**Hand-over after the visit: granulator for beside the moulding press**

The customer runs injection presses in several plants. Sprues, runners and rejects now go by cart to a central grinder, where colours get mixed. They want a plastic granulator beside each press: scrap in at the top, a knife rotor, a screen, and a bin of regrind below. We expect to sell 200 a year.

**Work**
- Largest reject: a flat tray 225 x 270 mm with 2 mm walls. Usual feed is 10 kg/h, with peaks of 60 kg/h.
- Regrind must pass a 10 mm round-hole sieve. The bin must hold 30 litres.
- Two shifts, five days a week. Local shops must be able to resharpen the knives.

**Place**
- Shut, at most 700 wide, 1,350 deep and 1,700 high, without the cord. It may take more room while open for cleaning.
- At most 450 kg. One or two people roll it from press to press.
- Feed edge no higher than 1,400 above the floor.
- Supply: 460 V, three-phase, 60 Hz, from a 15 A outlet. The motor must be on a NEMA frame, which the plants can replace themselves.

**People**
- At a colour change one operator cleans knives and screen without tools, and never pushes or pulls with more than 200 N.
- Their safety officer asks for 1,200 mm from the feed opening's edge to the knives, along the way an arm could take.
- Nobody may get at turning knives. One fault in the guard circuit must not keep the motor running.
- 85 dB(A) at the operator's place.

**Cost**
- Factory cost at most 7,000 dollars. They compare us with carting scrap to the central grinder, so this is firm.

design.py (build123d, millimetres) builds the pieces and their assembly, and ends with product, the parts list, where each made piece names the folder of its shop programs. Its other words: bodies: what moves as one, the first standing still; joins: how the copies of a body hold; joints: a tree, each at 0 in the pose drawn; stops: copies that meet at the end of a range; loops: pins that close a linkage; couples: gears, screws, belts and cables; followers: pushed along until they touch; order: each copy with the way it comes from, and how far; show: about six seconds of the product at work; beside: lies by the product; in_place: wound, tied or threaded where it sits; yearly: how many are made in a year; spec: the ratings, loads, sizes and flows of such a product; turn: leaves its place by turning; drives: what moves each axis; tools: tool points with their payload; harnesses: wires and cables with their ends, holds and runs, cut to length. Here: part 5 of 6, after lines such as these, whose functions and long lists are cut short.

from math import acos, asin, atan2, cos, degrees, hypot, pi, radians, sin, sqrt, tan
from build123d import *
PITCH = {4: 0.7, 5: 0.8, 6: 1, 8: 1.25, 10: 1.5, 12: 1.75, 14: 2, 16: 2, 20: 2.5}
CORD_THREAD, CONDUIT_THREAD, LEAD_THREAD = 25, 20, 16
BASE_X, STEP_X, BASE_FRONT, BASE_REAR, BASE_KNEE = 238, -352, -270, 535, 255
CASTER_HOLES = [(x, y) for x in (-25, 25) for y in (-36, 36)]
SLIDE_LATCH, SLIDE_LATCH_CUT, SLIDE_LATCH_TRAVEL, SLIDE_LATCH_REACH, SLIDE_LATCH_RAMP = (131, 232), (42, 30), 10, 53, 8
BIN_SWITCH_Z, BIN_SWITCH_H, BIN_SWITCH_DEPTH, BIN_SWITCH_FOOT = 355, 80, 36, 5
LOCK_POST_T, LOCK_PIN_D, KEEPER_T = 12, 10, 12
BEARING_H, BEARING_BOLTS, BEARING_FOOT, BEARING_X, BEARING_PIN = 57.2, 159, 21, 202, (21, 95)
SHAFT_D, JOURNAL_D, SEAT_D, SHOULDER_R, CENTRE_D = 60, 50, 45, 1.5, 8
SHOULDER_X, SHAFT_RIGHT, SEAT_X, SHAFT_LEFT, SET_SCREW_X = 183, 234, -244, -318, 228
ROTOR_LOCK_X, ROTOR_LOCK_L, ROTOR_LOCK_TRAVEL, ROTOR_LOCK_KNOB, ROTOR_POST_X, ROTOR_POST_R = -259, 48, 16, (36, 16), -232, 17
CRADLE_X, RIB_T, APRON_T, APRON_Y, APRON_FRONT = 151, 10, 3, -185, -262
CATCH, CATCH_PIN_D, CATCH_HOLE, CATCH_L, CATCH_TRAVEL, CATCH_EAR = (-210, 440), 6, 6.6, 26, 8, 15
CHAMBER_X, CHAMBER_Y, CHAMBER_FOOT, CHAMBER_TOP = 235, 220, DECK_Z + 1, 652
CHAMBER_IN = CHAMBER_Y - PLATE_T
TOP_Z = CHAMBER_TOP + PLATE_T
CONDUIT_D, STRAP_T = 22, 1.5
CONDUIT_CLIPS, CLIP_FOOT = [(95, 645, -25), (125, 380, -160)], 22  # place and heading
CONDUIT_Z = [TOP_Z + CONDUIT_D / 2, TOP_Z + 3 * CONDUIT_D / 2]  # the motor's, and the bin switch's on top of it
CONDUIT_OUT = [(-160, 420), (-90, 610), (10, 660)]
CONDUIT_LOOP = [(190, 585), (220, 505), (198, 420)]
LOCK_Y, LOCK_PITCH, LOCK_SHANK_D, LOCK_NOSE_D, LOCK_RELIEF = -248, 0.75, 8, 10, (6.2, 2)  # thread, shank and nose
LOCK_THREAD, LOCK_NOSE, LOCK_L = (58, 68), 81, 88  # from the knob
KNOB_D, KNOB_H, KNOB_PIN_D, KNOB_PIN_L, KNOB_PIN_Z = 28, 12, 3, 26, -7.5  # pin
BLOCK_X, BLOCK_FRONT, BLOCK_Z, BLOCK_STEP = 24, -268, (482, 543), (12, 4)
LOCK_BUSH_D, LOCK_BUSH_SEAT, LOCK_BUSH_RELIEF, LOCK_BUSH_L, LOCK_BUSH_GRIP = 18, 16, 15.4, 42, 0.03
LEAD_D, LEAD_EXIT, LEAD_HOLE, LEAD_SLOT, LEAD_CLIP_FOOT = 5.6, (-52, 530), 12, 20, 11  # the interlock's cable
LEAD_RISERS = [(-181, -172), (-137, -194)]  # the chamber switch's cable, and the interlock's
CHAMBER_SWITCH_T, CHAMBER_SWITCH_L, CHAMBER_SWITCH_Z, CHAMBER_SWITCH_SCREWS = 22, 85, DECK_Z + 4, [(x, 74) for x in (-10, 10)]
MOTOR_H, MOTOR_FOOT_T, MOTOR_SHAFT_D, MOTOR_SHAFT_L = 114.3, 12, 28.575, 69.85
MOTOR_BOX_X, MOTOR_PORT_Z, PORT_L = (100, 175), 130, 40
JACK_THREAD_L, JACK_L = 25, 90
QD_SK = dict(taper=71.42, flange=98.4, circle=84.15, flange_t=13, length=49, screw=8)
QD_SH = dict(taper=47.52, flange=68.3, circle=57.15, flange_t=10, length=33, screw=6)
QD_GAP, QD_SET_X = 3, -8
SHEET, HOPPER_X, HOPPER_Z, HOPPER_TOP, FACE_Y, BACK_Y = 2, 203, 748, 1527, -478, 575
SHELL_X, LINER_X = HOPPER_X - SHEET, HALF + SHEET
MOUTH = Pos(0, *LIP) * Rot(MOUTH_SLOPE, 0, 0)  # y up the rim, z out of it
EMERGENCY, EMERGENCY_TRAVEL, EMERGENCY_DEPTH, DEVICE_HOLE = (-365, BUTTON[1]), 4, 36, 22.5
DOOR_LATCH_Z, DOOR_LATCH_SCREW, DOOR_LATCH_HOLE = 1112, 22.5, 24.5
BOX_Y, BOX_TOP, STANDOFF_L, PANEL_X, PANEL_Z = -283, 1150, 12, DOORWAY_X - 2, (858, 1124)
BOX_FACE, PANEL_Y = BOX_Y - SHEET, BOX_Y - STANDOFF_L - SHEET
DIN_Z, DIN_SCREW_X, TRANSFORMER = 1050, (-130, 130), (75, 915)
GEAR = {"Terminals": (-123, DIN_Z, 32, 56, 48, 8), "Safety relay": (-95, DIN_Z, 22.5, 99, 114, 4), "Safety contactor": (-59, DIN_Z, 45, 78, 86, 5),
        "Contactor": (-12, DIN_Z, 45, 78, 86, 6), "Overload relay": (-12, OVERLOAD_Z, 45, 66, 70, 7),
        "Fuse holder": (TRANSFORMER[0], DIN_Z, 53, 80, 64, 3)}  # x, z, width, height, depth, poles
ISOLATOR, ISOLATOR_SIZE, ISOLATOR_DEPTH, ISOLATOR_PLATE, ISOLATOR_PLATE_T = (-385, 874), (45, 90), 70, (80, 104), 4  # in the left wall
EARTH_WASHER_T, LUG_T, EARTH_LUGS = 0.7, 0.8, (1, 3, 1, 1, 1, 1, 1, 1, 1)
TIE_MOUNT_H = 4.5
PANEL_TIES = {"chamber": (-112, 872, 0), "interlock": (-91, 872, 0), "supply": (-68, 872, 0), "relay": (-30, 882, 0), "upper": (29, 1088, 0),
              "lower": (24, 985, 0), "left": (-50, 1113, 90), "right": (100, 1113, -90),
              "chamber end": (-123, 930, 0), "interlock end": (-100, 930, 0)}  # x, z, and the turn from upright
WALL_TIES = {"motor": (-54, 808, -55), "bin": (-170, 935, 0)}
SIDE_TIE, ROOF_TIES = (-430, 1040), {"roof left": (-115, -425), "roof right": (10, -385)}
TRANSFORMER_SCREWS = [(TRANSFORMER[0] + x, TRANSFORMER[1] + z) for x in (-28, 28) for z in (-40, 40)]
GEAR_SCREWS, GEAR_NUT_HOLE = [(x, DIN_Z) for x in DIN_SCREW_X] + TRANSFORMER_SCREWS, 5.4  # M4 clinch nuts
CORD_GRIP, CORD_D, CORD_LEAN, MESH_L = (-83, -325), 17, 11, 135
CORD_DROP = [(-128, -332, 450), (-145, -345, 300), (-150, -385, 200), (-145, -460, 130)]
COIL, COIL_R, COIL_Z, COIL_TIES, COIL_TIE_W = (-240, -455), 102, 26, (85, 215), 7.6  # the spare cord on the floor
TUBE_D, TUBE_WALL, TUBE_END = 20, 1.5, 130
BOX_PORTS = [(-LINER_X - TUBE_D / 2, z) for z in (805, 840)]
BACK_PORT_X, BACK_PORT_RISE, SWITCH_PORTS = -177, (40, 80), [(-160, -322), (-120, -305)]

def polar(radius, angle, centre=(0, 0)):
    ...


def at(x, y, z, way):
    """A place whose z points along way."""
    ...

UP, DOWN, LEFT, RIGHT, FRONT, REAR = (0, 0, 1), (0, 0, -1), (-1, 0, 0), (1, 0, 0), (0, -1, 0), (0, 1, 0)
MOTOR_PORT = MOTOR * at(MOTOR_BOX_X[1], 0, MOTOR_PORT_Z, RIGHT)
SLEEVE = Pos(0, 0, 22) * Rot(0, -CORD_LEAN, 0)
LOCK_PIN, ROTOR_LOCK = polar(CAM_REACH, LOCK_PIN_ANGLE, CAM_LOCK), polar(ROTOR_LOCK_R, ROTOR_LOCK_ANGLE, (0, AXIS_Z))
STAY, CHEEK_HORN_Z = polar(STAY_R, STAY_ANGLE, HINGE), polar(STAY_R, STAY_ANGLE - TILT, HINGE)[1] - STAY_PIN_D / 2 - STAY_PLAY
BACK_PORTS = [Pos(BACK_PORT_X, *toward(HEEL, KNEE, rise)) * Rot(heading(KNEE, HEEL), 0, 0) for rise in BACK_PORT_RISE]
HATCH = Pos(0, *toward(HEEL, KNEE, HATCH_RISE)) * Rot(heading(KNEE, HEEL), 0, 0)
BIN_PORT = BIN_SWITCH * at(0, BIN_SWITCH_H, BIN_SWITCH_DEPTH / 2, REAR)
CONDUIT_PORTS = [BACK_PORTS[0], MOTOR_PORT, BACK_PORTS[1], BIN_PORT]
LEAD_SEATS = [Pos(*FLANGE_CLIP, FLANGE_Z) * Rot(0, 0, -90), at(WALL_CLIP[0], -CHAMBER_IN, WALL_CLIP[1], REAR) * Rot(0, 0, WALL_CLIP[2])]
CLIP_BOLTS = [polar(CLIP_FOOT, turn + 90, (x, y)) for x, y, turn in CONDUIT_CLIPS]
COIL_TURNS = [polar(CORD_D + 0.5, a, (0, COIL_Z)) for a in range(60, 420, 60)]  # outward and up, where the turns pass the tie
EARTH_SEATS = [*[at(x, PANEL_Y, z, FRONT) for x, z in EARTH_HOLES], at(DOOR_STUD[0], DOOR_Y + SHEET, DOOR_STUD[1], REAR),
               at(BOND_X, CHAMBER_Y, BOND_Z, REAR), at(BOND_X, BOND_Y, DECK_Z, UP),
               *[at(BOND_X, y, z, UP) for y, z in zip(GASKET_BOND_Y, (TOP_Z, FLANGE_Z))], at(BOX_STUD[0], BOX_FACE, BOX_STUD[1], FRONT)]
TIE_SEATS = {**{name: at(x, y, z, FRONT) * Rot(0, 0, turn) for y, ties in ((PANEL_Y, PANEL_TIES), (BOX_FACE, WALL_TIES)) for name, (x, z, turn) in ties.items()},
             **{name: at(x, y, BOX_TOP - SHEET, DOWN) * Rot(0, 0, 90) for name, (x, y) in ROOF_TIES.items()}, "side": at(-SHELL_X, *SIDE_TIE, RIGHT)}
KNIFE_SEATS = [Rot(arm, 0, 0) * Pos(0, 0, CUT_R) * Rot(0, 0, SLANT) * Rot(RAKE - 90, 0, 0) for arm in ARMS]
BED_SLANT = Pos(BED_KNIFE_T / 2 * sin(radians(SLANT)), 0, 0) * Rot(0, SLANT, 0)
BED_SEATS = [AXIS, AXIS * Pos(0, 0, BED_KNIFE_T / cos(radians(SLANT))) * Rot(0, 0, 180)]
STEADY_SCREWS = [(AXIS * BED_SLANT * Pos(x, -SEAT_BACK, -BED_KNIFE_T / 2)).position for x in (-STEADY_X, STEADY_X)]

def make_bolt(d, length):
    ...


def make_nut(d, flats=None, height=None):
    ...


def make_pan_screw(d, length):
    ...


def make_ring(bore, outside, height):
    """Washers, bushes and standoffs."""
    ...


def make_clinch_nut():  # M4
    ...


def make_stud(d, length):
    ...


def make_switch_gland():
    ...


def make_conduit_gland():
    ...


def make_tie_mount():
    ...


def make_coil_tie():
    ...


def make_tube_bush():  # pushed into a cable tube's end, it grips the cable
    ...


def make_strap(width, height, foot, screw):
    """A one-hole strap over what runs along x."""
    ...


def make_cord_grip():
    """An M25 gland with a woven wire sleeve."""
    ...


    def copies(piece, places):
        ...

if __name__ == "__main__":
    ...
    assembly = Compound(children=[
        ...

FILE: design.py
        *copies(make_pan_screw(4, 8), [*[at(x, PANEL_Y - 1, DIN_Z, FRONT) for x in DIN_SCREW_X], *[at(x, PANEL_Y - 2, z, FRONT) for x, z in TRANSFORMER_SCREWS]]),  # Gear screw
        *copies(make_clinch_nut(), [at(x, PANEL_Y + SHEET, z, REAR) for x, z in GEAR_SCREWS]),  # Gear nut
        *copies(make_stud(6, 20), [seat * Pos(0, 0, -SHEET) for seat in EARTH_SEATS[:3]]),  # Earth stud
        EARTH_SEATS[3] * make_stud(6, 12),  # Door stud-1
        *copies(make_stud(6, 12), EARTH_SEATS[4:]),  # Bond stud
        *copies(make_ring(6.4, 11, EARTH_WASHER_T), EARTH_SEATS),  # Earth washer
        *copies(make_nut(6), [seat * Pos(0, 0, EARTH_WASHER_T + lugs * LUG_T) for seat, lugs in zip(EARTH_SEATS, EARTH_LUGS)]),  # Earth nut
        *copies(make_tie_mount(), TIE_SEATS.values()),  # Tie mount
        at(*CORD_GRIP, HOPPER_Z, DOWN) * make_cord_grip(),  # Cord grip-1
        Pos(*CORD_GRIP, HOPPER_Z + SHEET) * make_nut(CORD_THREAD, 32, 5),  # Cord grip nut-1
        *copies(make_conduit_gland(), CONDUIT_PORTS),  # Conduit gland
        *copies(make_nut(CONDUIT_THREAD, 26, 5), [port * at(0, 0, -SHEET, DOWN) for port in BACK_PORTS]),  # Conduit nut
        *copies(make_tube_bush(), [at(x, y, z, way) for y, way in ((BOX_FACE, FRONT), (TUBE_END, REAR)) for x, z in BOX_PORTS]),  # Tube bush
        *copies(make_strap(CONDUIT_D, 2 * CONDUIT_D, CLIP_FOOT, 6), [Pos(x, y, TOP_Z) * Rot(0, 0, turn) for x, y, turn in CONDUIT_CLIPS]),  # Conduit clip
        *copies(make_bolt(6, 8), [Pos(x, y, TOP_Z + STRAP_T) for x, y in CLIP_BOLTS]),  # Clip bolt
        *copies(make_switch_gland(), [at(*port, HOPPER_Z, DOWN) for port in SWITCH_PORTS]),  # Switch gland
        *copies(make_nut(LEAD_THREAD, 22, 5), [Pos(*port, HOPPER_Z + SHEET) for port in SWITCH_PORTS]),  # Switch gland nut
        *copies(make_coil_tie(), [Pos(*polar(COIL_R, a, COIL)) * Rot(0, 0, a) for a in COIL_TIES]),  # Coil tie
    ])


# ---------------------------------------------------------------- product

DARK, GREY, CREAM, ZINC, STEEL, BLACK = "#45433f paint", "#96927f paint", "#cfc5a8 paint", "zinc steel", "steel", "black plastic"
S235, S355, DC01 = "mild steel S235", "structural steel S355", "steel DC01"


def made(material, finish, *names):
    return {name: {"folder": name.lower().replace(" ", "_"), "material": material, "finish": finish} for name in names}


def bought(what, finish, grams, **more):
    return {"bought": what, "finish": finish, "grams": grams, **more}


def thread(d, pitch, start, end, male=False):
    return {"male": male, "d": d, "pitch": pitch, "from": start, "to": end}


def along_z(d, pitch, start, end, male=False):
    return [thread(d, pitch, (0, 0, start), (0, 0, end), male)]


def each(name, last, first=1):
    return [f"{name}-{k}" for k in range(first, last + 1)]


def put(way, travel, *names):
    return {"put": list(names), "from": way, "travel": travel}


def lead(path, *names):
    return {"put": list(names), "path": path}


def swung(place, axis, angle, step):
    """A step that is hooked in at a slant, then swung home."""
    return {**step, "turn": {"at": place, "axis": axis, "angle": angle}}


def pair(name, travel, first=1):
    """A left and a right copy, each from its own side."""
    return [put(LEFT, travel, f"{name}-{first}"), put(RIGHT, travel, f"{name}-{first + 1}")]


def group(name, first, *steps):
    return {"group": name, "steps": [{"put": [first]}, *steps]}


def joined(how, host, *names):
    return [[name, host, how] for name in names]


def joint(kind, name, on, place, axis, span=None, **more):
    return {"name": name, "type": kind, "on": on, "moves": name, "at": place, "axis": axis, **({"range": span} if span else {}), **more}


def tie_mounts(names):
    return [f"Tie mount-{k}" for k, name in enumerate(TIE_SEATS, 1) if name in names]


def earth_point(k):
    """The k-th earth stud with its toothed washer and nut."""
    return [*each("Earth stud", 3), "Door stud-1", *each("Bond stud", 5)][k - 1], f"Earth washer-{k}", f"Earth nut-{k}"


def normal(place, sign=1):
    return tuple(Plane(place).z_dir * sign)


MOTOR_NAME = "induction motor NEMA 184T TEFC 460 V 3700 W 1750 rpm"
STRUT_NAME = "traction gas spring 10/28, stroke 70, 1300 N"
DAMPER_NAME = "hydraulic damper 8/22, stroke 120, 500 N at 20 mm/s both ways"
CATCH_NAME = "index plunger M12 x 1.5, pin 6, sprung, with knob"
STAY_NAME = "index plunger M16 x 1.5, hardened pin 10, stroke 12, sprung, with knob"
ROTOR_LOCK_NAME = "index plunger M16 x 1.5 with rest position, hardened pin 10, stroke 16, with steel knob"
BUTTON_NAME = "double push button 22 mm start stop 115 V, complete with contact block 1 NO 1 NC"
EMERGENCY_NAME = "emergency stop button 22 mm, push-pull, direct opening 2 NC 115 V 3 A, with yellow collar"
STARTER_NAME = "starter 460 V: contactor 12 A with mirror contact and 115 V coil, thermal overload relay 5.5 to 8 A"
INTERLOCK_NAME = "safety limit switch with domed plunger, slow action, 2 NC direct opening and 2 NO overlapping, 115 V 3 A, with its cable"
KEY_SWITCH_NAME = "safety switch for a separate key, direct opening 2 NC 115 V 3 A, sealed, with its cable"
ISOLATOR_NAME = "motor circuit breaker 3 pole 600 V 10 A, short-circuit trip, on a flush front plate with lockable rotary isolating knob"
DOOR_HINGE_NAME = "weld-on piano hinge 48 x 262, with separate pin"
SWIVEL_NAME = "swivel castor with brake 75 mm 200 kg"

pieces = {
    **made(S235, DARK, "Base floor", "Base right wall", "Base left wall", "Base front", "Base step", "Base back", "Bulkhead", "Caster pad", "Deck pad",
           "Bin guide", "Motor rail", "Strut anchor", "Bin door", "Deck", "Rotor lock post", "Screen side", "Screen back",
           "Hinge post", "Lock post", "Latch keeper", "Cradle tie", "Cradle apron", "Apron bar", "Chamber front", "Chamber back",
           "Chamber side", "Tongue gusset", "Front throat plate", "Rear throat plate", "Chamber top", "Tail plate", "Tail rib", "Hinge lug",
           "Front gusset", "Corner gusset", "Strut arm", "Lock block", "Lock handle", "Bin handle", "Catch bracket", "Rotor lock fin", "Switch pad"),
    **made(DC01, DARK, "Bin body", "Bin front", "Bin back", "Deflector", "Bearing cover", "Guard back"),
    **made(DC01, CREAM, "Guard cover", "Guard top"),
    **made(DC01, GREY, "Rear liner", "Feed tray", "Lower baffle", "Upper baffle", "Header", "Hopper front", "Hopper back", "Hopper rim", "Hopper roof",
           "Hopper left side", "Hopper right side", "Hood", "Hood left cheek", "Hood right cheek", "Top cover", "Box wall", "Control door", "Door jamb", "Jamb cap", "Hatch cover"),
    **made(DC01, "#1c1b19 paint", "Liner side"),
    **made(S235, GREY, "Hopper flange", "Cable tube"),
    **made("aluminium 5052-H32", "aluminium", "Name plate"),
    **made(S235, ZINC, "Slide bar"),
    **made(S235, "blackened steel", "Screen", "Screen flange", "Curtain bar", "Slinger", "Cheek"),
    **made("steel C45", ZINC, "Cradle rod", "Lock knob", "Hinge pin"),
    **made("steel C45", "blackened steel", "Lock screw", "Lock bush", "Lock spindle", "Front knife seat", "Rear knife seat"),
    **made("steel C45", STEEL, "Rotor shaft"),
    **made(S355, STEEL, "Left star", "Middle star", "Right star"),
    **made(S355, DARK, "Cradle rib", "Cradle tongue"),
    **made(S355, "blackened steel", "Lock hook"),
    **made("tool steel D2", STEEL, "Rotor knife", "Bed knife"),
    **made("cast iron", "blackened steel", "Rotor pulley", "Motor pulley"),
    **made("galvanised steel DX51D", ZINC, "Mounting plate"),
    **made("rubber PU", "#3a2f1e rubber", "Curtain", "Flap", "Top flap"),
    **made("foam", "black foam", "Gasket", "Door seal", "Cover seal"),  # soft EPDM sponge
    **made("foam", "dark grey foam", "Lining", "Rear lining"),
    **{name: {"bought": standard} for name, standard in {
        "Caster bolt": "ISO4017 M8x12", "Lock pin": "ISO2338 10x22", "Deflector screw": "ISO7045 M5x10", "Rod clip": "DIN6799 9",
        "Knife bolt": "ISO4017 M12x40 10.9", "Bearing set screw": "ISO4026 M10x10", "Bearing washer": "ISO7089 M16",
        "Bearing bolt": "ISO4017 M16x40", "Bearing dowel": "ISO2338 6x32", "Bearing cover screw": "ISO4762 M6x12", "Interlock screw": "ISO4762 M4x40",
        "Motor washer": "ISO7089 M10", "Motor bolt": "ISO4017 M10x30", "Rotor bush bolt": "ISO4017 M8x35", "Motor bush bolt": "ISO4017 M6x30",
        "Guard back bolt": "ISO4017 M8x12", "Handle pin": "ISO2338 4x30", "Knob pin": "ISO2338 3x26", "Hook latch screw": "ISO4762 M5x12",
        "Rim washer": "ISO7089 M8", "Rim bolt": "ISO4017 M8x25", "Rail washer": "ISO7089 M10", "Rail bolt": "ISO4017 M10x20",
        "Slinger set screw": "ISO4026 M5x5", "Bin switch stud": "STUD M5x15", "Bin switch nut": "ISO4032 M5", "Clip nut": "ISO4032 M5", "Curtain bolt": "ISO4017 M6x20",
        "Door latch screw": "ISO7045 M5x6", "Standoff": "STANDOFF M6x12", "Plate screw": "ISO4762 M6x10", "Gear screw": "ISO7045 M4x8",
        "Earth stud": "STUD M6x20", "Earth nut": "ISO4032 M6", "Hinge set screw": "ISO4026 M6x16", "Bush set screw": "ISO4026 M6x16",
        "Flange spacer": "ISO7089 M10", "Hood bolt": "ISO4017 M8x16", "Curtain nut": "ISO4032 M6", "Gear nut": "CLINCH M4",
        "Clip bolt": "ISO4017 M6x8", "Jack washer": "ISO7089 M10", "Jack nut": "ISO4032 M10", "Seat bolt": "ISO4017 M12x35", "Seat dowel": "ISO2338 10x30",
        "Adjuster": "ISO4026 M8x20", "Adjuster nut": "ISO4035 M8", "Key screw": "ISO7045 M4x10", "Key nut": "ISO10511 M4", "Chamber switch screw": "ISO4762 M4x35",
        "Hatch nut": "CLINCH M4", "Hatch screw": "ISO7045 M4x8", "Isolator nut": "CLINCH M4", "Isolator screw": "ISO7045 M4x10", "Cheek bolt": "ISO4017 M10x30"}.items()},
    "Guard screw": {"bought": "ISO7380 M8x12", "finish": ZINC},
    "Deck screw": {"bought": "ISO4762 M14x30", "finish": DARK},
    "Flange washer": {"bought": "ISO7089 M10", "finish": GREY},
    "Flange bolt": {"bought": "ISO4017 M10x25", "finish": GREY},
    "Strut arm bolt": {"bought": "ISO4017 M10x30", "finish": "blackened steel"},
    "Hook screw": {"bought": "ISO4017 M6x12", "finish": "blackened steel"},
    "Steady screw": {"bought": "ISO4026 M20x40", "finish": DARK},
    "Steady nut": {"bought": "ISO4035 M20", "finish": DARK},
    "Knife washer": bought("hardened washer 13 x 24 x 4, 45 HRC", "blackened steel", 10),
    "Drive rivet": bought("round head grooved pin ISO 8746 3 x 6", ZINC, 0.6),
    "Throat seal": bought("self-adhesive EPDM sponge strip 25 x 4", "black foam", 4, material="foam"),
    **{name: bought("weld nut DIN 929 M8", STEEL, 6, material=S235, threads=along_z(8, 1.25, 5.6, -0.9)) for name in ("Wall nut", "Guard nut", "Rim nut")},
    "Rim lock washer": bought("split lock washer DIN 127 B8", ZINC, 1.6),
    "Cover spacer": bought("spacer sleeve 8.4 x 12 x 7", ZINC, 3),
    **{name: bought("weld stud ISO 13918 PT M6 x 12", "copper", 3, material=S235, threads=along_z(6, 1, 1, 12, male=True)) for name in ("Door stud", "Bond stud")},
    "Clip stud": bought("weld stud ISO 13918 PT M5 x 10", "copper", 2, material=S235, threads=along_z(5, 0.8, 1, 10, male=True)),
    "Jack stud": bought("stud bolt DIN 976 M10 x 90", ZINC, 45, threads=along_z(10, 1.5, 0, JACK_L, male=True)),
    "Earth washer": bought("toothed lock washer DIN 6798 A 6.4", ZINC, 0.35),
    "Thrust washer": bought("brass thrust washer 12.2 x 22 x 0.5", "brass", 1.1),
    "Hook washer": bought("wide washer 6.4 x 18", "blackened steel", 3),
    "Friction washer": bought("polyurethane friction washer 12 x 18 x 2.5", "black rubber", 0.4, material="rubber PU"),
    "Spindle shim": bought("shim washer DIN 988 13 x 19 x 0.5", "blackened steel", 0.6),
    "Strut tube": bought(STRUT_NAME, "black paint", 380),
    "Strut rod": bought(STRUT_NAME, "chrome", 130),
    "Damper tube": bought(DAMPER_NAME, "black paint", 380),
    "Damper rod": bought(DAMPER_NAME, "chrome", 100),
    **{name: bought("hexagon head shoulder bolt 10 x 12, M8", "blackened steel", 22, threads=along_z(8, 1.25, 0, -12, male=True)) for name in ("Strut screw", "Damper screw")},
    "Cradle catch": bought(CATCH_NAME, "blackened steel", 20, threads=along_z(12, 1.5, 0, RIB_T, male=True)),
    "Cradle catch pin": bought(CATCH_NAME, BLACK, 15),
    "Hopper catch": bought(STAY_NAME, "blackened steel", 35, threads=along_z(16, 1.5, 0, RIB_T, male=True)),
    "Hopper catch pin": bought(STAY_NAME, BLACK, 45),
    "Rotor lock": bought(ROTOR_LOCK_NAME, "blackened steel", 40, threads=along_z(16, 1.5, 0, ROTOR_LOCK_L, male=True)),
    "Rotor lock pin": bought(ROTOR_LOCK_NAME, "blackened steel", 165),
    "Rotor lock nut": bought("thin nut ISO 8675 M16 x 1.5", "blackened steel", 18, threads=along_z(16, 1.5, 0, 8)),
    "Hinge bush": bought("sintered bronze bush 20 x 26 x 20", "bronze", 30, material="sintered bronze"),
    "Hinge shim": bought("shim washers DIN 988 20 x 28, a pack of 2.9", STEEL, 7),
    "Fixed caster": bought("fixed castor 75 mm 200 kg", ZINC, 350),
    "Fixed wheel": bought("fixed castor 75 mm 200 kg", "#8d877d plastic", 200),
    "Swivel plate": bought(SWIVEL_NAME, ZINC, 300),
    "Swivel fork": bought(SWIVEL_NAME, ZINC, 200),
    "Swivel wheel": bought(SWIVEL_NAME, "#8d877d plastic", 200),
    "Caster brake": bought(SWIVEL_NAME, ZINC, 60),
    "Bin hinge": bought("weld-on piano hinge 44 x 268", DARK, 190, material=DC01),
    "Bin hinge leaf": bought("weld-on piano hinge 44 x 268", DARK, 135, material=DC01),
    "Door hinge": bought(DOOR_HINGE_NAME, GREY, 90, material=DC01),
    "Door hinge leaf": bought(DOOR_HINGE_NAME, GREY, 160, material=DC01),
    "Door hinge pin": bought(DOOR_HINGE_NAME, STEEL, 40, material=S235),
    "Slide latch": bought("snap-in flush slide latch, sprung", BLACK, 10, material="ABS"),
    "Slide latch bolt": bought("snap-in flush slide latch, sprung", BLACK, 10, material="ABS"),
    "Hook latch": bought("hook latch 3 kN", "#6c6a64 paint", 60),
    "Hook latch lever": bought("hook latch 3 kN", "#6c6a64 paint", 90),
    "Door latch": bought("quarter-turn cam latch, hexagon key", "brass", 60,
                         threads=[thread(5, 0.8, (s * DOOR_LATCH_SCREW, 0, -SHEET), (s * DOOR_LATCH_SCREW, 0, -5.9)) for s in (-1, 1)]),
    "Door latch cam": bought("quarter-turn cam latch, hexagon key", "brass", 20),
    "Pocket pull": bought("snap-in pocket pull 110 x 54", BLACK, 25, material="ABS"),
    "Pillow block": bought("pillow block bearing UCP210", DARK, 2400),
    "Bearing ring": bought("pillow block bearing UCP210", STEEL, 450, threads=[thread(10, 1.5, (SET_SCREW_X - BEARING_X, 0, 31), (SET_SCREW_X - BEARING_X, 0, 25))]),
    "Motor": bought(MOTOR_NAME, "#2b2d30 paint", 37000, threads=[thread(20, 1.5, (MOTOR_BOX_X[1], 0, MOTOR_PORT_Z), (MOTOR_BOX_X[1] - 12, 0, MOTOR_PORT_Z))]),
    "Motor shaft": bought(MOTOR_NAME, STEEL, 840),
    "Rotor bush": bought("split taper bush QD SK 45", "blackened steel", 950, threads=[thread(6, 1, (QD_SET_X, -QD_SK["flange"] / 2, 0), (QD_SET_X, -SEAT_D / 2, 0))]),
    "Motor bush": bought("split taper bush QD SH 1 1/8 in", "blackened steel", 400, threads=[thread(6, 1, (QD_SET_X, -QD_SH["flange"] / 2, 0), (QD_SET_X, -MOTOR_SHAFT_D / 2, 0))]),
    "Rotor key": bought("parallel key DIN 6885 A 14 x 9 x 45", STEEL, 42),
    "Motor key": bought("parallel key 6.35 x 6.35 x 40", STEEL, 12),
    "Belt": bought("V-belt SPA 1732", "black rubber", 200, material="rubber CR"),
    "Interlock": bought(INTERLOCK_NAME, BLACK, 120),
    "Interlock plunger": bought(INTERLOCK_NAME, STEEL, 10),
    "Bin switch": bought(KEY_SWITCH_NAME + " and an M20 conduit entry", BLACK, 130, threads=[thread(20, 1.5, (0, BIN_SWITCH_H, BIN_SWITCH_DEPTH / 2), (0, BIN_SWITCH_H - 12, BIN_SWITCH_DEPTH / 2))]),
    "Chamber switch": bought(KEY_SWITCH_NAME, BLACK, 90),
    "Switch key": bought("angled actuating key, slotted foot", "stainless steel", 10),
    "Button body": bought(BUTTON_NAME, BLACK, 25, threads=along_z(22, 1, 0, -16, male=True)),
    "Button lens": bought(BUTTON_NAME, "white plastic", 0.7),
    "Start button": bought(BUTTON_NAME, "#1f5a38 plastic", 3),
    "Stop button": bought(BUTTON_NAME, "#c0281e plastic", 3),
    "Contact block": bought(BUTTON_NAME, BLACK, 40, threads=along_z(22, 1, 0, -15)),
    "Emergency stop": bought(EMERGENCY_NAME, "#e8c21a plastic", 35, threads=along_z(22, 1, 0, -16, male=True)),
    "Mushroom": bought(EMERGENCY_NAME, "#c0281e plastic", 12),
    "Ring nut": bought("panel nut M22 x 1", BLACK, 2, threads=along_z(22, 1, 0, 5)),
    "DIN rail": bought("DIN rail 35 x 7.5 x 280", ZINC, 100),
    "Terminals": bought("rail terminals 8 x 1.5 mm2 600 V, three clamps each", "grey plastic", 60),
    "Safety relay": bought("safety relay 115 V 6 A, two channels, two outputs, cross-fault monitoring, monitored start with feedback loop", "#e8c21a plastic", 210),
    "Safety contactor": bought("contactor 460 V 12 A with mirror contact and 115 V coil", "grey plastic", 330),
    "Isolator": bought(ISOLATOR_NAME, "grey plastic", 170),
    "Isolator knob": bought(ISOLATOR_NAME, "#c0281e plastic", 10),
    "Contactor": bought(STARTER_NAME, "grey plastic", 330),
    "Overload relay": bought(STARTER_NAME, "grey plastic", 160),
    "Fuse holder": bought("fuse holder 3 pole 10 x 38 600 V with fuses 0.5 A", "white plastic", 170),
    "Transformer": bought("control transformer 460 V to 115 V 50 VA", "#2b2d30 paint", 1250),
    "Cord grip": bought("cable gland M25 with wire mesh grip", "stainless steel", 90, threads=along_z(25, 1.5, 0, -8, male=True)),
    "Cord grip nut": bought("gland locknut M25 x 1.5", ZINC, 14, threads=along_z(25, 1.5, 0, 5)),
    "Conduit gland": bought("conduit gland M20", "grey plastic", 20, threads=along_z(20, 1.5, 0, -8, male=True)),
    "Conduit nut": bought("weld nut M20 x 1.5", STEEL, 10, material=S235, threads=along_z(20, 1.5, 0, 5)),
    "Tie mount": bought("self-adhesive cable tie mount 19 x 19", "white plastic", 1, material="ABS"),
    "Coil tie": bought("cable tie 7.6 x 200", BLACK, 1, material="PA6"),
    "Tube bush": bought("push-in rubber end bush for tube 20 x 1.5, cable 6 to 8", "black rubber", 2, material="rubber CR"),
    "Cable sleeve": bought("rubber cable sleeve 5.6 x 11.6 x 25", "black rubber", 2, material="rubber CR"),
    "Conduit clip": bought("one-hole strap for two conduits 22", ZINC, 22),
    "Cable clip": bought("one-hole cable clip 6", ZINC, 4),
    "Switch gland": bought("cable gland M16 x 1.5", BLACK, 8, threads=along_z(16, 1.5, 0, -8, male=True)),
    "Switch gland nut": bought("gland locknut M16 x 1.5", ZINC, 8, threads=along_z(16, 1.5, 0, 5)),
}
pieces["Lock screw"]["threads"] = along_z(12, LOCK_PITCH, *LOCK_THREAD, male=True) + along_z(8, PITCH[8], -KNOB_H, -LOCK_RELIEF[1], male=True)
pieces["Lock knob"]["threads"] = along_z(8, PITCH[8], 0, -KNOB_H)
pieces["Lock bush"]["threads"] = along_z(12, LOCK_PITCH, 0, LOCK_BUSH_L)
pieces["Tongue gusset"]["threads"] = [thread(12, 1.5, (RIB_T, *CATCH), (0, *CATCH))]
pieces["Catch bracket"]["threads"] = [thread(16, 1.5, (RIB_T, *STAY), (0, *STAY))]
pieces["Rotor lock post"]["threads"] = [thread(16, 1.5, (LOCK_POST_T, *ROTOR_LOCK), (0, *ROTOR_LOCK))]
pieces["Chamber front"]["threads"] = [thread(20, 2.5, (a.X, -CHAMBER_Y, a.Z), (a.X, -CHAMBER_IN, a.Z)) for a in STEADY_SCREWS]

base_steps = [
    group("bin door", "Bin door-1", put(FRONT, 30, "Bin hinge-1", "Bin hinge leaf-1")),
    group("bin", "Bin body-1", put(FRONT, 20, "Bin front-1"), put(REAR, 20, "Bin back-1"), put(FRONT, 20, *each("Bin handle", 2))),
    {"group": "motor", "steps": [{"put": ["Motor-1", "Motor shaft-1"]}, put(DOWN, 20, *each("Slide bar", 2)), put(RIGHT, 15, "Conduit gland-2"), *[
        lead([(0, 0, 31), (0, s * 60, 0)], *each(name, 4)[k::2]) for name in ("Motor washer", "Motor bolt") for k, s in enumerate((-1, 1))]]},
    {"put": ["Base floor-1"]},
    put(UP, 30, "Base left wall-1", *each("Bin guide", 2)), put(RIGHT, 10, *each("Wall nut", 4)), put(UP, 360, "Bulkhead-1"), put(REAR, 30, *each("Motor rail", 2)),
    put((1, -1, 0), 30, "Base right wall-1"), put(LEFT, 130, "Base step-1"), put(FRONT, 30, "Base front-1"), put(REAR, 30, "Base back-1"),
    put(DOWN, 30, *each("Caster pad", 4)), put(UP, 30, *each("Deck pad", 4)), put(UP, 360, *each("Strut anchor", 2)),
    put(FRONT, 60, "@bin door"),
    swung((SLIDE_LATCH[0] + SLIDE_LATCH_CUT[0] / 2, BASE_FRONT, SLIDE_LATCH[1]), UP, 90, put(FRONT, 60, "Slide latch-1", "Slide latch bolt-1")),
    put(DOWN, 30, *each("Fixed caster", 2), *each("Fixed wheel", 2)),
    put(DOWN, 30, *each("Swivel plate", 2), *each("Swivel fork", 2), *each("Swivel wheel", 2), *each("Caster brake", 2)),
    *[lead([(0, 0, -13), (s * 20, 0, 0)], *[f"Caster bolt-{k + 1}" for k in range(16) if CASTER_HOLES[k % 4][0] * s > 0]) for s in (-1, 1)],
    lead([(-30, 0, 0), (0, 0, 300)], "Strut tube-1", "Strut rod-1"), lead([(-45, 0, 0), (0, 0, 300)], "Strut screw-1"),
    lead([(-30, 0, 0), (0, 0, 400)], "Damper tube-1", "Damper rod-1"), lead([(-30, 0, 0), (0, 0, 400)], "Damper screw-1"),
    put(FRONT, 20, *each("Bin switch stud", 2)), put(UP, 370, "@bin"),
    put(REAR, 20, "Switch key-1"), put(REAR, 20, *each("Key screw", 2)), lead([(0, -15, 0), (0, 0, 100)], *each("Key nut", 2)),
    put(REAR, 30, "Bin switch-1"), put(REAR, 15, *each("Bin switch nut", 2)), put(UP, 15, "Conduit gland-4"),
    put(UP, 300, "@motor"), put(DOWN, 10, *each("Rail washer", 4)), put(DOWN, 25, *each("Rail bolt", 4)),
    put(REAR, 65, *each("Jack stud", 2)), put(REAR, 35, *each("Jack washer", 2)), put(REAR, 35, *each("Jack nut", 2)), put(REAR, 35, *each("Jack nut", 4, 3)),
]
deck_steps = [
    group("screen", "Screen-1", put(FRONT, 30, "Screen flange-1"), put(REAR, 30, "Screen flange-2")),
    group("cradle", "Cradle apron-1", put(UP, 20, "Apron bar-1"), put(REAR, 30, *each("Cradle rib", 2)), put(UP, 60, "Cradle tie-1"), put(FRONT, 30, "Cradle tongue-1"),
          put(FRONT, 80, *each("Tongue gusset", 2)), put(UP, 100, "@screen")),
    group("rotor lock", "Rotor lock nut-1", put(RIGHT, 60, "Rotor lock-1", "Rotor lock pin-1")),
    group("knife frame", "Cheek-1", put(RIGHT, 30, "Front knife seat-1", "Rear knife seat-1"), put(LEFT, 35, *each("Cheek bolt", 2)),
          put(RIGHT, 30, "Cheek-2"), put(RIGHT, 35, *each("Cheek bolt", 4, 3))),
    group("deck", "Deck-1",
          put(UP, 30, *each("Hinge post", 2), "Lock post-1", "Latch keeper-1", "Rotor lock post-1"),
          put(DOWN, 30, *each("Screen side", 2)), put(DOWN, 100, "Screen back-1"), *pair("Hinge bush", 30),
          *[put(UP, 20, name) for name in earth_point(6)],
          put(UP, 170, "@knife frame"), put(DOWN, 40, *each("Seat bolt", 6), *each("Seat dowel", 4)), put(UP, 30, "Switch key-2"), put(UP, 15, *each("Key screw", 4, 3)),
          put(DOWN, 130, "@cradle"), put(DOWN, 100, *each("Thrust washer", 2)), put(RIGHT, 350, "Cradle rod-1"), put(FRONT, 20, *each("Rod clip", 2)),
          put(RIGHT, 30, "Cradle catch-1", "Cradle catch pin-1"), put(DOWN, 30, "Deflector-1"), put(DOWN, 15, *each("Deflector screw", 6))),
    put(UP, 150, "@deck"), put(UP, 200, *each("Deck screw", 4)), put(RIGHT, 60, "@rotor lock"),
]
rotor_steps = [
    group("rotor", "Rotor shaft-1", put(RIGHT, 260, "Middle star-1"), put(LEFT, 220, "Left star-1"), put(RIGHT, 140, "Right star-1"),
          *[step for k, seat in enumerate(KNIFE_SEATS) for step in (
              put(normal(seat), 30, f"Rotor knife-{k + 1}"), put(normal(seat), 10, *each("Knife washer", 3 * k + 3, 3 * k + 1)),
              put(normal(seat), 45, *each("Knife bolt", 3 * k + 3, 3 * k + 1)))],
          put(LEFT, 160, "Slinger-1"), put(RIGHT, 80, "Slinger-2"), put(UP, 20, *each("Slinger set screw", 2)),
          put(LEFT, 150, "Pillow block-1", "Bearing ring-1"), put(RIGHT, 70, "Pillow block-2", "Bearing ring-2"), put(UP, 12, *each("Bearing set screw", 2))),
    put(UP, 200, "@rotor"), put(UP, 10, *each("Bearing washer", 4)), put(UP, 45, *each("Bearing bolt", 4)), put(UP, 35, *each("Bearing dowel", 4)),
    put(RIGHT, 80, "Bearing cover-1"), put(UP, 15, *each("Bearing cover screw", 2)),
    *[step for k, (seat, back) in enumerate(zip(BED_SEATS, (FRONT, REAR))) for step in (
        put(back, 25, *each("Adjuster", 2 * k + 2, 2 * k + 1)), put(back, 15, *each("Adjuster nut", 2 * k + 2, 2 * k + 1)),
        put(UP, 100, f"Bed knife-{k + 1}"), put(normal(seat * BED_SLANT), 10, *each("Knife washer", 4 * k + 13, 4 * k + 10)),
        put(normal(seat * BED_SLANT), 50, *each("Knife bolt", 4 * k + 13, 4 * k + 10)))],
]
CLIP_PARTS = "Clip stud", "Cable clip", "Clip nut"
chamber = group(
    "chamber", "Chamber side-1", put(RIGHT, 30, "Chamber side-2"),
    put(UP, 100, "Front throat plate-1", "Rear throat plate-1"), put(FRONT, 30, "Chamber front-1"), put(REAR, 30, "Chamber back-1"),
    put(UP, 30, "Chamber top-1"), put(DOWN, 180, *each("Tail rib", 2), *each("Hinge lug", 2)), put(UP, 30, "Tail plate-1"),
    put(FRONT, 40, *each("Front gusset", 2), "Lock block-1"), *pair("Corner gusset", 30), put(LEFT, 50, "Rotor lock fin-1"), put(RIGHT, 70, "Catch bracket-1"),
    *[lead([(0, 12, 0), (0, 0, -140)], f"{name}-2") for name in CLIP_PARTS], *[put(REAR, 20, name) for name in earth_point(5)],
    *[put(UP, 20, name) for name in earth_point(7)],
    put(UP, 70, "Lock bush-1"), put(DOWN, 70, "Lock screw-1"), put(DOWN, 100, *each("Throat seal", 2)), put(FRONT, 20, "Name plate-1"), put(FRONT, 20, *each("Drive rivet", 4)),
    put(LEFT, 80, "Switch pad-1"), put(LEFT, 80, "Chamber switch-1"), put(LEFT, 35, *each("Chamber switch screw", 2)),
    lead([(2 - BLOCK_X, 0, 0), (0, -60, 0)], "Interlock-1", "Interlock plunger-1"), put(FRONT, 45, *each("Interlock screw", 2)),
    put(FRONT, 10, "Spindle shim-1"), put(FRONT, 30, "Lock spindle-1"), put(FRONT, 20, "Lock handle-1"), put(RIGHT, 35, "Handle pin-1"), put(REAR, 15, "Friction washer-1"),
    put(REAR, 15, "Lock hook-1"), put(REAR, 10, "Hook washer-1"), put(REAR, 15, "Hook screw-1"),
    put(DOWN, 180, "Strut arm-1"), put(UP, 35, *each("Strut arm bolt", 2)), put(UP, 30, *each("Conduit clip", 2)), put(UP, 15, *each("Clip bolt", 2)))
drive_steps = [
    group("guard back", "Guard back-1", put(REAR, 10, *each("Guard nut", 2)), put(FRONT, 10, *each("Guard nut", 4, 3))),
    put(LEFT, 100, "@guard back"), put(LEFT, 15, *each("Guard back bolt", 4)), put(UP, 15, "Rotor key-1", "Motor key-1"),
    put(LEFT, 70, "Rotor pulley-1", "Motor pulley-1"), put(LEFT, 70, "Rotor bush-1", "Motor bush-1"),
    put(LEFT, 40, *each("Rotor bush bolt", 3), *each("Motor bush bolt", 3)), put(FRONT, 30, *each("Bush set screw", 2)), {"put": each("Belt", 2), "in_place": "wound"},
    group("guard", "Guard cover-1", put(RIGHT, 120, "Guard top-1")),
    put(LEFT, 120, "@guard"), put(FRONT, 15, *each("Guard screw", 2)), put(REAR, 15, *each("Guard screw", 4, 3)),
]
control_door = group("control door", "Control door-1", put(FRONT, 20, "Door hinge leaf-1"), put(REAR, 20, "Door stud-1"),
                     put(REAR, 20, "Door latch-1", "Door latch cam-1"), put(FRONT, 10, *each("Door latch screw", 2)),
                     put(REAR, 20, "Earth washer-4"), put(REAR, 20, "Earth nut-4"))
WASHER_PAIR = "Rim washer", "Rim lock washer"
hood = group("hood", "Hood-1", put(LEFT, 20, "Hood left cheek-1"), put(RIGHT, 20, "Hood right cheek-1"))
hopper_back = group("hopper back", "Hopper back-1", put(normal(HATCH, -1), 10, *each("Hatch nut", 8)))
left_side = group("left side", "Hopper left side-1", put(RIGHT, 10, *each("Isolator nut", 4)))
jambs = [group(f"jamb {k}", f"Door jamb-{k}", put(DOWN, 10, f"Jamb cap-{2 * k - 1}"), put(UP, 10, f"Jamb cap-{2 * k}")) for k in (1, 2)]
hopper_front = group("hopper front", "Hopper front-1", put(REAR, 30, "@jamb 1"), put(REAR, 30, "@jamb 2"), put(FRONT, 20, "Door hinge-1"))
box_wall = group("box wall", "Box wall-1", put(REAR, 15, *each("Standoff", 4)))
hopper_walls = [*jambs, hopper_front, box_wall, hopper_back, left_side]

hopper = group(
    "hopper", "Hopper flange-1", *[put(UP, 15, f"{name}-1") for name in CLIP_PARTS], *[put(UP, 20, name) for name in earth_point(8)],
    put(UP, 30, "Liner side-1"), put(RIGHT, 30, "Rear liner-1", "Lower baffle-1", "Header-1"),
    put(RIGHT, 310, "Upper baffle-1", "Feed tray-1"), put(RIGHT, 30, "Liner side-2"), *pair("Hopper rim", 30),
    put(normal(MOUTH, -1), 10, *each("Rim nut", 2)), put(DOWN, 10, *each("Rim nut", 10, 3)), put(REAR, 340, "@hopper back"), put(UP, 20, "Hopper roof-1"),
    put(normal(BACK_PORTS[0], -1), 10, *each("Conduit nut", 2)), put(FRONT, 30, "@hopper front"),
    put(RIGHT, 410, "@box wall"), *[lead([(0, -20, 0), (50, 0, 0)], name) for name in earth_point(9)],
    lead([(0, 5, 0), (-60, 0, 0)], *each("Cable tube", 2)), put(LEFT, 30, "@left side"), put(RIGHT, 30, "Hopper right side-1"),
    put(normal(HATCH), 60, "Rear lining-1"), put((0, *polar(1, -15)), 900, *each("Lining", 2)), put(FRONT, 20, "Door seal-1"),
    put(FRONT, 20, "Curtain-1"), put(FRONT, 20, "Top flap-1"), *[lead([(0, 0, -70), (0, -200, 0)], name) for name in ("Flap-1", "Curtain bar-1")],
    lead([(0, 150, 0), (0, 0, 80)], *each("Curtain bolt", 4)), lead([(0, -7, 0), (0, 0, -70), (0, -200, 0)], *each("Curtain nut", 4)),
    put(normal(MOUTH), 40, "@hood"), *[put(normal(MOUTH), 30, *each(name, 2)) for name in (*WASHER_PAIR, "Hood bolt")],
    put(UP, 20, "Cover seal-1"), put(UP, 15, *each("Cover spacer", 6)), put(UP, 40, "Top cover-1"),
    *[put(UP, 30, *each(name, 10, 3)) for name in WASHER_PAIR], put(UP, 30, *each("Hood bolt", 4, 3), *each("Rim bolt", 6)), *pair("Pocket pull", 30),
    put(RIGHT, 30, "Button body-1", "Button lens-1", "Start button-1", "Stop button-1"), lead([(-60, 0, 0), (0, -150, 0)], "Contact block-1"),
    put(LEFT, 40, "Emergency stop-1", "Mushroom-1"), lead([(80, 0, 0), (0, -180, 0)], "Ring nut-1"),
    put(DOWN, 12, "Cord grip-1", *each("Switch gland", 2)), lead([(0, 0, 12), (45, -30, 0), (0, 0, 120), (0, -200, 0)], "Cord grip nut-1", *each("Switch gland nut", 2)),
    put(normal(BACK_PORTS[0]), 15, "Conduit gland-1", "Conduit gland-3"), lead([(0, -20, 0), (60, 0, 110), (0, -230, 0)], *each("Tube bush", 2)),
    *[lead([(0, 15, 0), (-5, 0, 0), (0, 0, 900 - z), (0, 250, 0)], f"Tube bush-{k}") for k, (_, z) in ((4, BOX_PORTS[1]), (3, BOX_PORTS[0]))],
    lead([(0, -20, 0), (60, 0, 110), (0, -230, 0)], *tie_mounts(WALL_TIES)), lead([(0, 0, -40), (0, -150, 0)], *tie_mounts(ROOF_TIES)),
    lead([(80, 0, 0), (0, -100, 0)], *tie_mounts(["side"])), put(FRONT, 230, "@panel"), put(FRONT, 230, *each("Plate screw", 4)),
    put(LEFT, 80, "Isolator-1", "Isolator knob-1"), put(LEFT, 15, *each("Isolator screw", 4)))
panel = group(
    "panel", "Mounting plate-1", put(REAR, 25, *each("Earth stud", 3), *each("Gear nut", 6)), put(FRONT, 25, *each("Earth washer", 3)), put(FRONT, 25, *each("Earth nut", 3)),
    put(FRONT, 20, "DIN rail-1", "Transformer-1", *tie_mounts(PANEL_TIES)),
    put(FRONT, 90, *each("Gear screw", 6)), put(FRONT, 90, "Terminals-1", "Safety relay-1", "Safety contactor-1", "Contactor-1", "Overload relay-1", "Fuse holder-1"))

bodies = {
    "frame": ["Base floor-1"],
    "rotor": ["Rotor shaft-1", "Left star-1", "Middle star-1", "Right star-1", *each("Rotor knife", 3), *each("Knife washer", 9), *each("Knife bolt", 9),
              *each("Slinger", 2), *each("Slinger set screw", 2), *each("Bearing ring", 2), *each("Bearing set screw", 2),
              "Rotor pulley-1", "Rotor bush-1", "Rotor key-1", *each("Rotor bush bolt", 3), "Bush set screw-1"],
    "motor": ["Motor shaft-1", "Motor pulley-1", "Motor bush-1", "Motor key-1", *each("Motor bush bolt", 3), "Bush set screw-2"],
    "cradle": [*each("Cradle rib", 2), "Cradle tie-1", "Cradle apron-1", "Apron bar-1", "Cradle tongue-1", *each("Tongue gusset", 2), "Cradle catch-1",
               "Screen-1", *each("Screen flange", 2)],
    "cradle catch": ["Cradle catch pin-1"],
    "hopper catch": ["Hopper catch pin-1"],
    "rotor lock": ["Rotor lock pin-1"],
    "strut": ["Strut tube-1"],
    "strut rod": ["Strut rod-1"],
    "damper": ["Damper tube-1"],
    "damper rod": ["Damper rod-1"],
    "lock screw": ["Lock screw-1", "Lock knob-1", "Knob pin-1"],
    "interlock": ["Interlock plunger-1"],
    "cam lock": ["Lock spindle-1", "Lock handle-1", "Handle pin-1", "Spindle shim-1", "Friction washer-1", "Lock hook-1", "Hook washer-1", "Hook screw-1"],
    "hook latch": ["Hook latch lever-1"],
    "bin": ["Bin body-1", "Bin front-1", "Bin back-1", *each("Bin handle", 2), "Switch key-1", *each("Key screw", 2), *each("Key nut", 2)],
    "bin door": ["Bin door-1", "Bin hinge leaf-1", "Slide latch-1"],
    "bin latch": ["Slide latch bolt-1"],
    "control door": ["Control door-1", "Door hinge leaf-1", "Door latch-1", *each("Door latch screw", 2), *earth_point(4)],
    "door latch": ["Door latch cam-1"],
    "isolator": ["Isolator knob-1"],
    "start": ["Start button-1"],
    "stop": ["Stop button-1"],
    "emergency stop": ["Mushroom-1"],
    **{f"front wheel {k}": [f"Fixed wheel-{k}"] for k in (1, 2)},
    **{f"swivel {k}": [f"Swivel fork-{k}"] for k in (1, 2)},
    **{f"rear wheel {k}": [f"Swivel wheel-{k}"] for k in (1, 2)},
    **{f"brake {k}": [f"Caster brake-{k}"] for k in (1, 2)},
}
bodies["hopper"] = [name for unit in (chamber, control_door, panel, hood, *hopper_walls, hopper) for step in unit["steps"] for name in step["put"]
                    if not name.startswith("@") and not any(name in body for body in bodies.values())]
bodies["hopper"] += ["Gasket-1", *each("Cable sleeve", 2), *each("Flange washer", 8), *each("Flange bolt", 8), *each("Hinge pin", 2), *each("Hinge set screw", 2), "Strut screw-2",
                     *each("Flange spacer", 8), "Door hinge pin-1", "Hook latch-1", *each("Hook latch screw", 2), "Damper screw-2",
                     *each("Steady screw", 2), *each("Steady nut", 2), "Hatch cover-1", *each("Hatch screw", 8), "Hopper catch-1"]


def terminals(name, side, poles, depth=30):
    """Ferrules in the upper (1) or lower (-1) row of a piece of switchgear."""
    x, z, width, height, _, count = GEAR[name]
    pins = {str(k): (x + (k - 0.5) * width / count - width / 2, PANEL_Y - depth, z + side * height / 2) for k in poles}
    middle = tuple(sum(values) / len(pins) for values in zip(*pins.values()))
    return {"on": f"{name}-1", "by": "ferrule", "at": middle, "out": (0, 0, side), "pins": pins}


def isolator_terminals(side):
    """Ferrules in the isolator's upper (1) or lower (-1) row."""
    place = (ISOLATOR_DEPTH / 2 - SHELL_X, ISOLATOR[0], ISOLATOR[1] + side * ISOLATOR_SIZE[1] / 2)
    return {"on": "Isolator-1", "by": "ferrule", "at": place, "out": (0, 0, side), "row": FRONT, "pitch": ISOLATOR_SIZE[0] / 3}


def earth_lug(k, way):
    """A ring lug between the toothed washer and the nut of the k-th earth stud."""
    seat, stud = EARTH_SEATS[k - 1], earth_point(k)[0]
    return {"on": stud, "by": "ring M6", "at": tuple((seat * Pos(0, 0, EARTH_WASHER_T)).position), "out": way, "row": normal(seat)}


def stripped(place, way):
    return {"by": "strip", "at": place, "along": way, "body": "hopper"}


def tied(name, radius):
    seat = Plane(TIE_SEATS[name] * Pos(0, 0, TIE_MOUNT_H + radius))
    return {"tie": f"Tie mount-{list(TIE_SEATS).index(name) + 1}", "at": tuple(seat.origin), "along": tuple(seat.y_dir)}


def in_gland(k):
    port = CONDUIT_PORTS[k - 1]
    return {"by": f"Conduit gland-{k}", "at": tuple((port * Pos(0, 0, 20)).position), "along": normal(port)}


def conduit_holds(layer):
    """The two glands and the straps of the lower (0) or upper (1) conduit."""
    straps = {f"clip {k}": {"by": f"Conduit clip-{k}", "at": (x, y, CONDUIT_Z[layer]), "along": (*polar(1, turn), 0)} for k, (x, y, turn) in enumerate(CONDUIT_CLIPS, 1)}
    return {"gland": in_gland(2 * layer + 1), "box": in_gland(2 * layer + 2), **straps}


def conduit(layer, out, loop, *drop):
    """From the hopper's back, round the tail and down across the hinge."""
    first, second = [[(x, y, CONDUIT_Z[layer]) for x, y in points] for points in (CONDUIT_OUT, CONDUIT_LOOP)]
    return {"via": ["gland", out, *first, "clip 1", loop, *second, "clip 2", *drop, "box"], "cover": "grey conduit 16"}


def inside(copy, port, by="screw"):
    """Where a cable ends behind a conduit's gland."""
    return {"on": copy, "by": by, "at": tuple((port * Pos(0, 0, -PORT_L)).position), "out": normal(port), "row": tuple(Plane(port).x_dir), "pitch": 3}


def in_tube(k):
    """The bushes at both ends of the k-th cable tube."""
    x, z = BOX_PORTS[k - 1]
    return {name: {"by": f"Tube bush-{n}", "at": (x, y, z), "along": REAR} for name, n, y in (("tube in", k, BOX_FACE + 4), ("tube out", k + 2, TUBE_END - 4))}


def lead_holds(k):
    """Sleeve, clip and gland of the chamber switch's (1) or the interlock's (2) cable."""
    clip = LEAD_SEATS[k - 1] * Pos(0, 0, LEAD_D / 2)
    return {"sleeve": {"by": f"Cable sleeve-{k}", "at": (*LEAD_RISERS[k - 1], TOP_Z), "along": UP},
            "clip": {"by": f"Cable clip-{k}", "at": tuple(clip.position), "along": tuple(Plane(clip).x_dir)},
            "gland": {"by": f"Switch gland-{k}", "at": (*SWITCH_PORTS[k - 1], HOPPER_Z - 10), "along": UP}}


def winding(side):
    return {"on": "Transformer-1", "by": "ferrule", "at": (TRANSFORMER[0], PANEL_Y - 73, TRANSFORMER[1] + side * 25), "out": (0, 0, side), "row": RIGHT, "pitch": 15}


def emergency_contact(side):
    """The upper (1) or lower (-1) terminals of the emergency stop's two contacts."""
    return {"on": "Emergency stop-1", "by": "ferrule", "at": (EMERGENCY_DEPTH - HOPPER_X, EMERGENCY[0], EMERGENCY[1] + side * 5), "out": RIGHT, "row": FRONT, "pitch": 8}


def coil_run(k):
    """The spare cord from its k-th pass through a tie, clockwise to the next."""
    (angle, out, z), (next_angle, next_out, next_z) = COIL_PASSES[k:k + 2]
    radius, sweep = COIL_R + (out + next_out) / 2, (angle - next_angle) % 360
    return [f"coil {k}", round(radians(sweep) * radius), *[(*polar(radius, angle - a, COIL), (z + next_z) / 2) for a in range(40, sweep - 20, 40)], f"coil {k + 1}"]


def cores(nets, amps, shift=0):
    return [[net, str(k), str(k + shift), colour, 0 if net == "PE" else amps] for k, (net, colour) in enumerate(zip(nets, COLOURS), 1)]


def links(nets, start, end, size, amps):
    return [[net, f"{start}.{pin}", f"{end}.{pin}", f"{size} mm2 {colour} 600 V", current] for net, pin, _, colour, current in cores(nets, amps)]


def control_wires(colour, *wires):
    return [[net, start, end, f"0.75 mm2 {colour}", COIL_AMPS] for net, start, end in wires]


def guard_cable(kind, d, first):
    """A guard switch takes both channels from two terminals, and brings them back to the next two."""
    nets = zip(CHANNELS[first - 1:], ("black", "brown", "blue", "grey"))
    return {"kind": kind, "d": d, "from": "switch", "to": "terminals", "cores": [[net, str(k + 1), str(k + first), colour, SENSE_AMPS] for k, (net, colour) in enumerate(nets)]}


COLOURS = ("black", "white", "red", "green")
LINE, SWITCHED, GUARDED, LOAD = ("L1", "L2", "L3", "PE"), ("1L1", "1L2", "1L3"), ("2L1", "2L2", "2L3"), ("T1", "T2", "T3", "PE")
CHANNELS = [f"S{channel}{link}" for link in range(1, 5) for channel in "AB"]  # on terminals 1 to 8
LINE_AMPS, MOTOR_AMPS, COIL_AMPS, SENSE_AMPS = 6.8, 6.6, 0.2, 0.03
COIL_PASSES = [(angle, *turn) for turn in COIL_TURNS for angle in COIL_TIES]
COIL_HOLDS = {f"coil {k}": {"by": f"Coil tie-{k % 2 + 1}", "at": (*polar(COIL_R + out, angle, COIL), z), "along": (*polar(1, angle - 90), 0)}
              for k, (angle, out, z) in enumerate(COIL_PASSES)}
SLEEVE_END = at(*CORD_GRIP, HOPPER_Z, DOWN) * SLEEVE * Pos(0, 0, MESH_L - 3)
FREE_TURN = [(*polar(COIL_R, 295 - 50 * k, COIL), 90 - 10 * k) for k in range(4)]  # slack that lifts off as the hopper tilts, laid a little above the coil
CORD_END, TAIL_WAY, BARE_L = (-380, -425, 36), (*polar(1, 105), 0.15), 65

# Supply: 460 V, three phases, 60 Hz, 6.8 A, from the plant's 15 A fused outlet, by the cord to the isolator (a 10 A circuit breaker) and the earth stud.
# Motor: 6.6 A through the safety contactor, the contactor and its overload relay, by the cable in the grey conduit.
# Control: 115 V, 0.2 A, from the fused transformer through the stop button and the overload relay's 95-96 (by the control loom) to the safety relay,
# which switches each contactor's coil by an output of its own. Every stop drops the relay and both contactors; there is no holding contact.
# Guards: emergency stop, bin switch (by the second conduit), chamber switch and interlock each have a direct-opening contact in both of the relay's channels,
# 24 V, 0.03 A; in the interlock an NO contact lies in series with each. Any one of them opens both channels together, and either channel alone stops the motor.
# Start: the button lies in the relay's monitored loop Y1-Y2 with both contactors' mirror contacts, so a welded contactor or a stuck button prevents the next start.
# Earth: the supply's core, with more slack than the phases, has its own stud; motor, transformer and door share the second;
# from the third, straps lead to the hopper, across the gasket to the chamber, and across the hinge to the deck, which is screwed to the base's bare pads.
harnesses = [
    {"name": "Supply cord", "after": "Coil tie-1",
     "ends": {"plant": {"by": "open", "at": tuple(Vector(CORD_END) + Vector(TAIL_WAY) * BARE_L), "out": tuple(-Vector(TAIL_WAY)), "row": RIGHT, "pitch": 12},
              "tail": {"by": "strip", "at": CORD_END, "along": TAIL_WAY}, "jacket": stripped((*CORD_GRIP, HOPPER_Z + 25), UP),
              "isolator": isolator_terminals(-1), "earth": earth_lug(1, DOWN)},
     "holds": {"grip": {"by": "Cord grip-1", "at": (*CORD_GRIP, HOPPER_Z - 5), "along": UP}, "tie": tied("supply", 2),
               "sleeve": {"by": "Cord grip-1", "at": tuple(SLEEVE_END.position), "along": normal(SLEEVE_END)}, **COIL_HOLDS},
     "runs": [["grip", 149, "sleeve", 1080, *CORD_DROP, *FREE_TURN, "coil 0"],
              *[coil_run(k) for k in range(len(COIL_PASSES) - 1)], [list(COIL_HOLDS)[-1], 109, "tail", BARE_L + 1, "plant"], ["jacket", 30, "grip"],
              ["jacket", 148, (-110, -350, 800), (-145, -375, 785), "isolator"], ["jacket", 150, (-60, -360, 820), "tie", 75, (-58, -328, 895), "earth"]],
     "cables": [{"kind": "4x2.5 cable", "d": CORD_D, "from": "tail", "to": "jacket", "cores": cores(LINE, LINE_AMPS)}],
     "wires": [*links(LINE, "plant", "tail", 2.5, LINE_AMPS), *links(LINE[:3], "jacket", "isolator", 2.5, LINE_AMPS), ["PE", "jacket.4", "earth.1", "2.5 mm2 green 600 V"]]},
    {"name": "Motor cable", "after": "Guard screw-4",
     "ends": {"relay": terminals("Overload relay", -1, (1, 2, 3)), "earth": earth_lug(2, UP), "jacket": stripped((PANEL_TIES["relay"][0], PANEL_Y - 10, 848), UP),
              "motor": inside("Motor-1", MOTOR_PORT)},
     "holds": {"tie": tied("relay", 3.5), "wall": tied("motor", 4), **in_tube(1), **conduit_holds(0)},
     "runs": [["jacket", 35, "tie", 70, "relay"], ["jacket", 105, "earth"],
              ["jacket", 53, "wall", 150, (-125, BOX_Y - 42, 797), "tube in", 412, "tube out", 111, "gland"], conduit(0, 630, 375, 535), ["box", 58, "motor"]],
     "cables": [{"kind": "4x1.5 cable", "d": 8, "from": "jacket", "to": "motor", "cores": cores(LOAD, MOTOR_AMPS)}],
     "wires": [*links(LOAD[:3], "relay", "jacket", 1.5, MOTOR_AMPS), ["PE", "earth.1", "jacket.4", "1.5 mm2 green 600 V"]]},
    {"name": "Chamber switch cable", "after": "Guard screw-4",
     "ends": {"switch": {"on": "Chamber switch-1", "by": "lead", "at": (*LEAD_RISERS[0], CHAMBER_SWITCH_Z + CHAMBER_SWITCH_L), "out": UP, "row": REAR, "pitch": 2},
              "terminals": terminals("Terminals", -1, (3, 4, 5, 6), 28)},
     "holds": {**lead_holds(1), "tie": tied("chamber", LEAD_D / 2), "end": tied("chamber end", LEAD_D / 2)},
     "runs": [["switch", 102, "sleeve", 93, "clip", 115, "gland", 168, (-155, -340, 805), "tie", 61, "end", 95, "terminals"]],
     "cables": [guard_cable("4x0.5 cable", LEAD_D, 3)]},
    {"name": "Interlock cable", "after": "Guard screw-4",
     "ends": {"switch": {"on": "Interlock-1", "by": "lead", "at": (LEAD_EXIT[0], -CHAMBER_Y, LEAD_EXIT[1]), "out": REAR, "row": UP, "pitch": 2},
              "terminals": terminals("Terminals", -1, (5, 6, 7, 8), 14)},
     "holds": {**lead_holds(2), "tie": tied("interlock", LEAD_D / 2), "end": tied("interlock end", LEAD_D / 2)},
     "runs": [["switch", 110, (-56, -188, 556), "clip", 90, "sleeve", 150, "gland", 147, (-110, -298, 805), "tie", 61, "end", 95, "terminals"]],
     "cables": [guard_cable("4x0.5 cable", LEAD_D, 5)]},
    {"name": "Bin switch cable", "after": "Guard screw-4",
     "ends": {"switch": inside("Bin switch-1", BIN_PORT, "lead"), "terminals": terminals("Terminals", -1, (1, 2, 3, 4), 14)},
     "holds": {"wall": tied("bin", 3.2), **in_tube(2), **conduit_holds(1)},
     "runs": [["terminals", 100, "wall", 120, "tube in", 412, "tube out", 135, "gland"], conduit(1, 615, 365, 360), ["box", 61, "switch"]],
     "cables": [guard_cable("4x0.75 cable", 6.4, 1)]},
    {"name": "Isolator leads", "after": "Isolator screw-4",
     "ends": {"isolator": isolator_terminals(1), "contactor": terminals("Safety contactor", -1, (1, 2, 3), 50), "fuses": terminals("Fuse holder", 1, (1, 2), 38)},
     "holds": {name: tied(name, 3) for name in ("side", *ROOF_TIES)},
     "runs": [["isolator", 150, "contactor"], ["isolator", 135, "side", 148, "roof left", 138, "roof right", 105, "fuses"]],
     "wires": [*links(SWITCHED, "isolator", "contactor", 2.5, LINE_AMPS), *links(SWITCHED[:2], "isolator", "fuses", 1.5, COIL_AMPS)]},
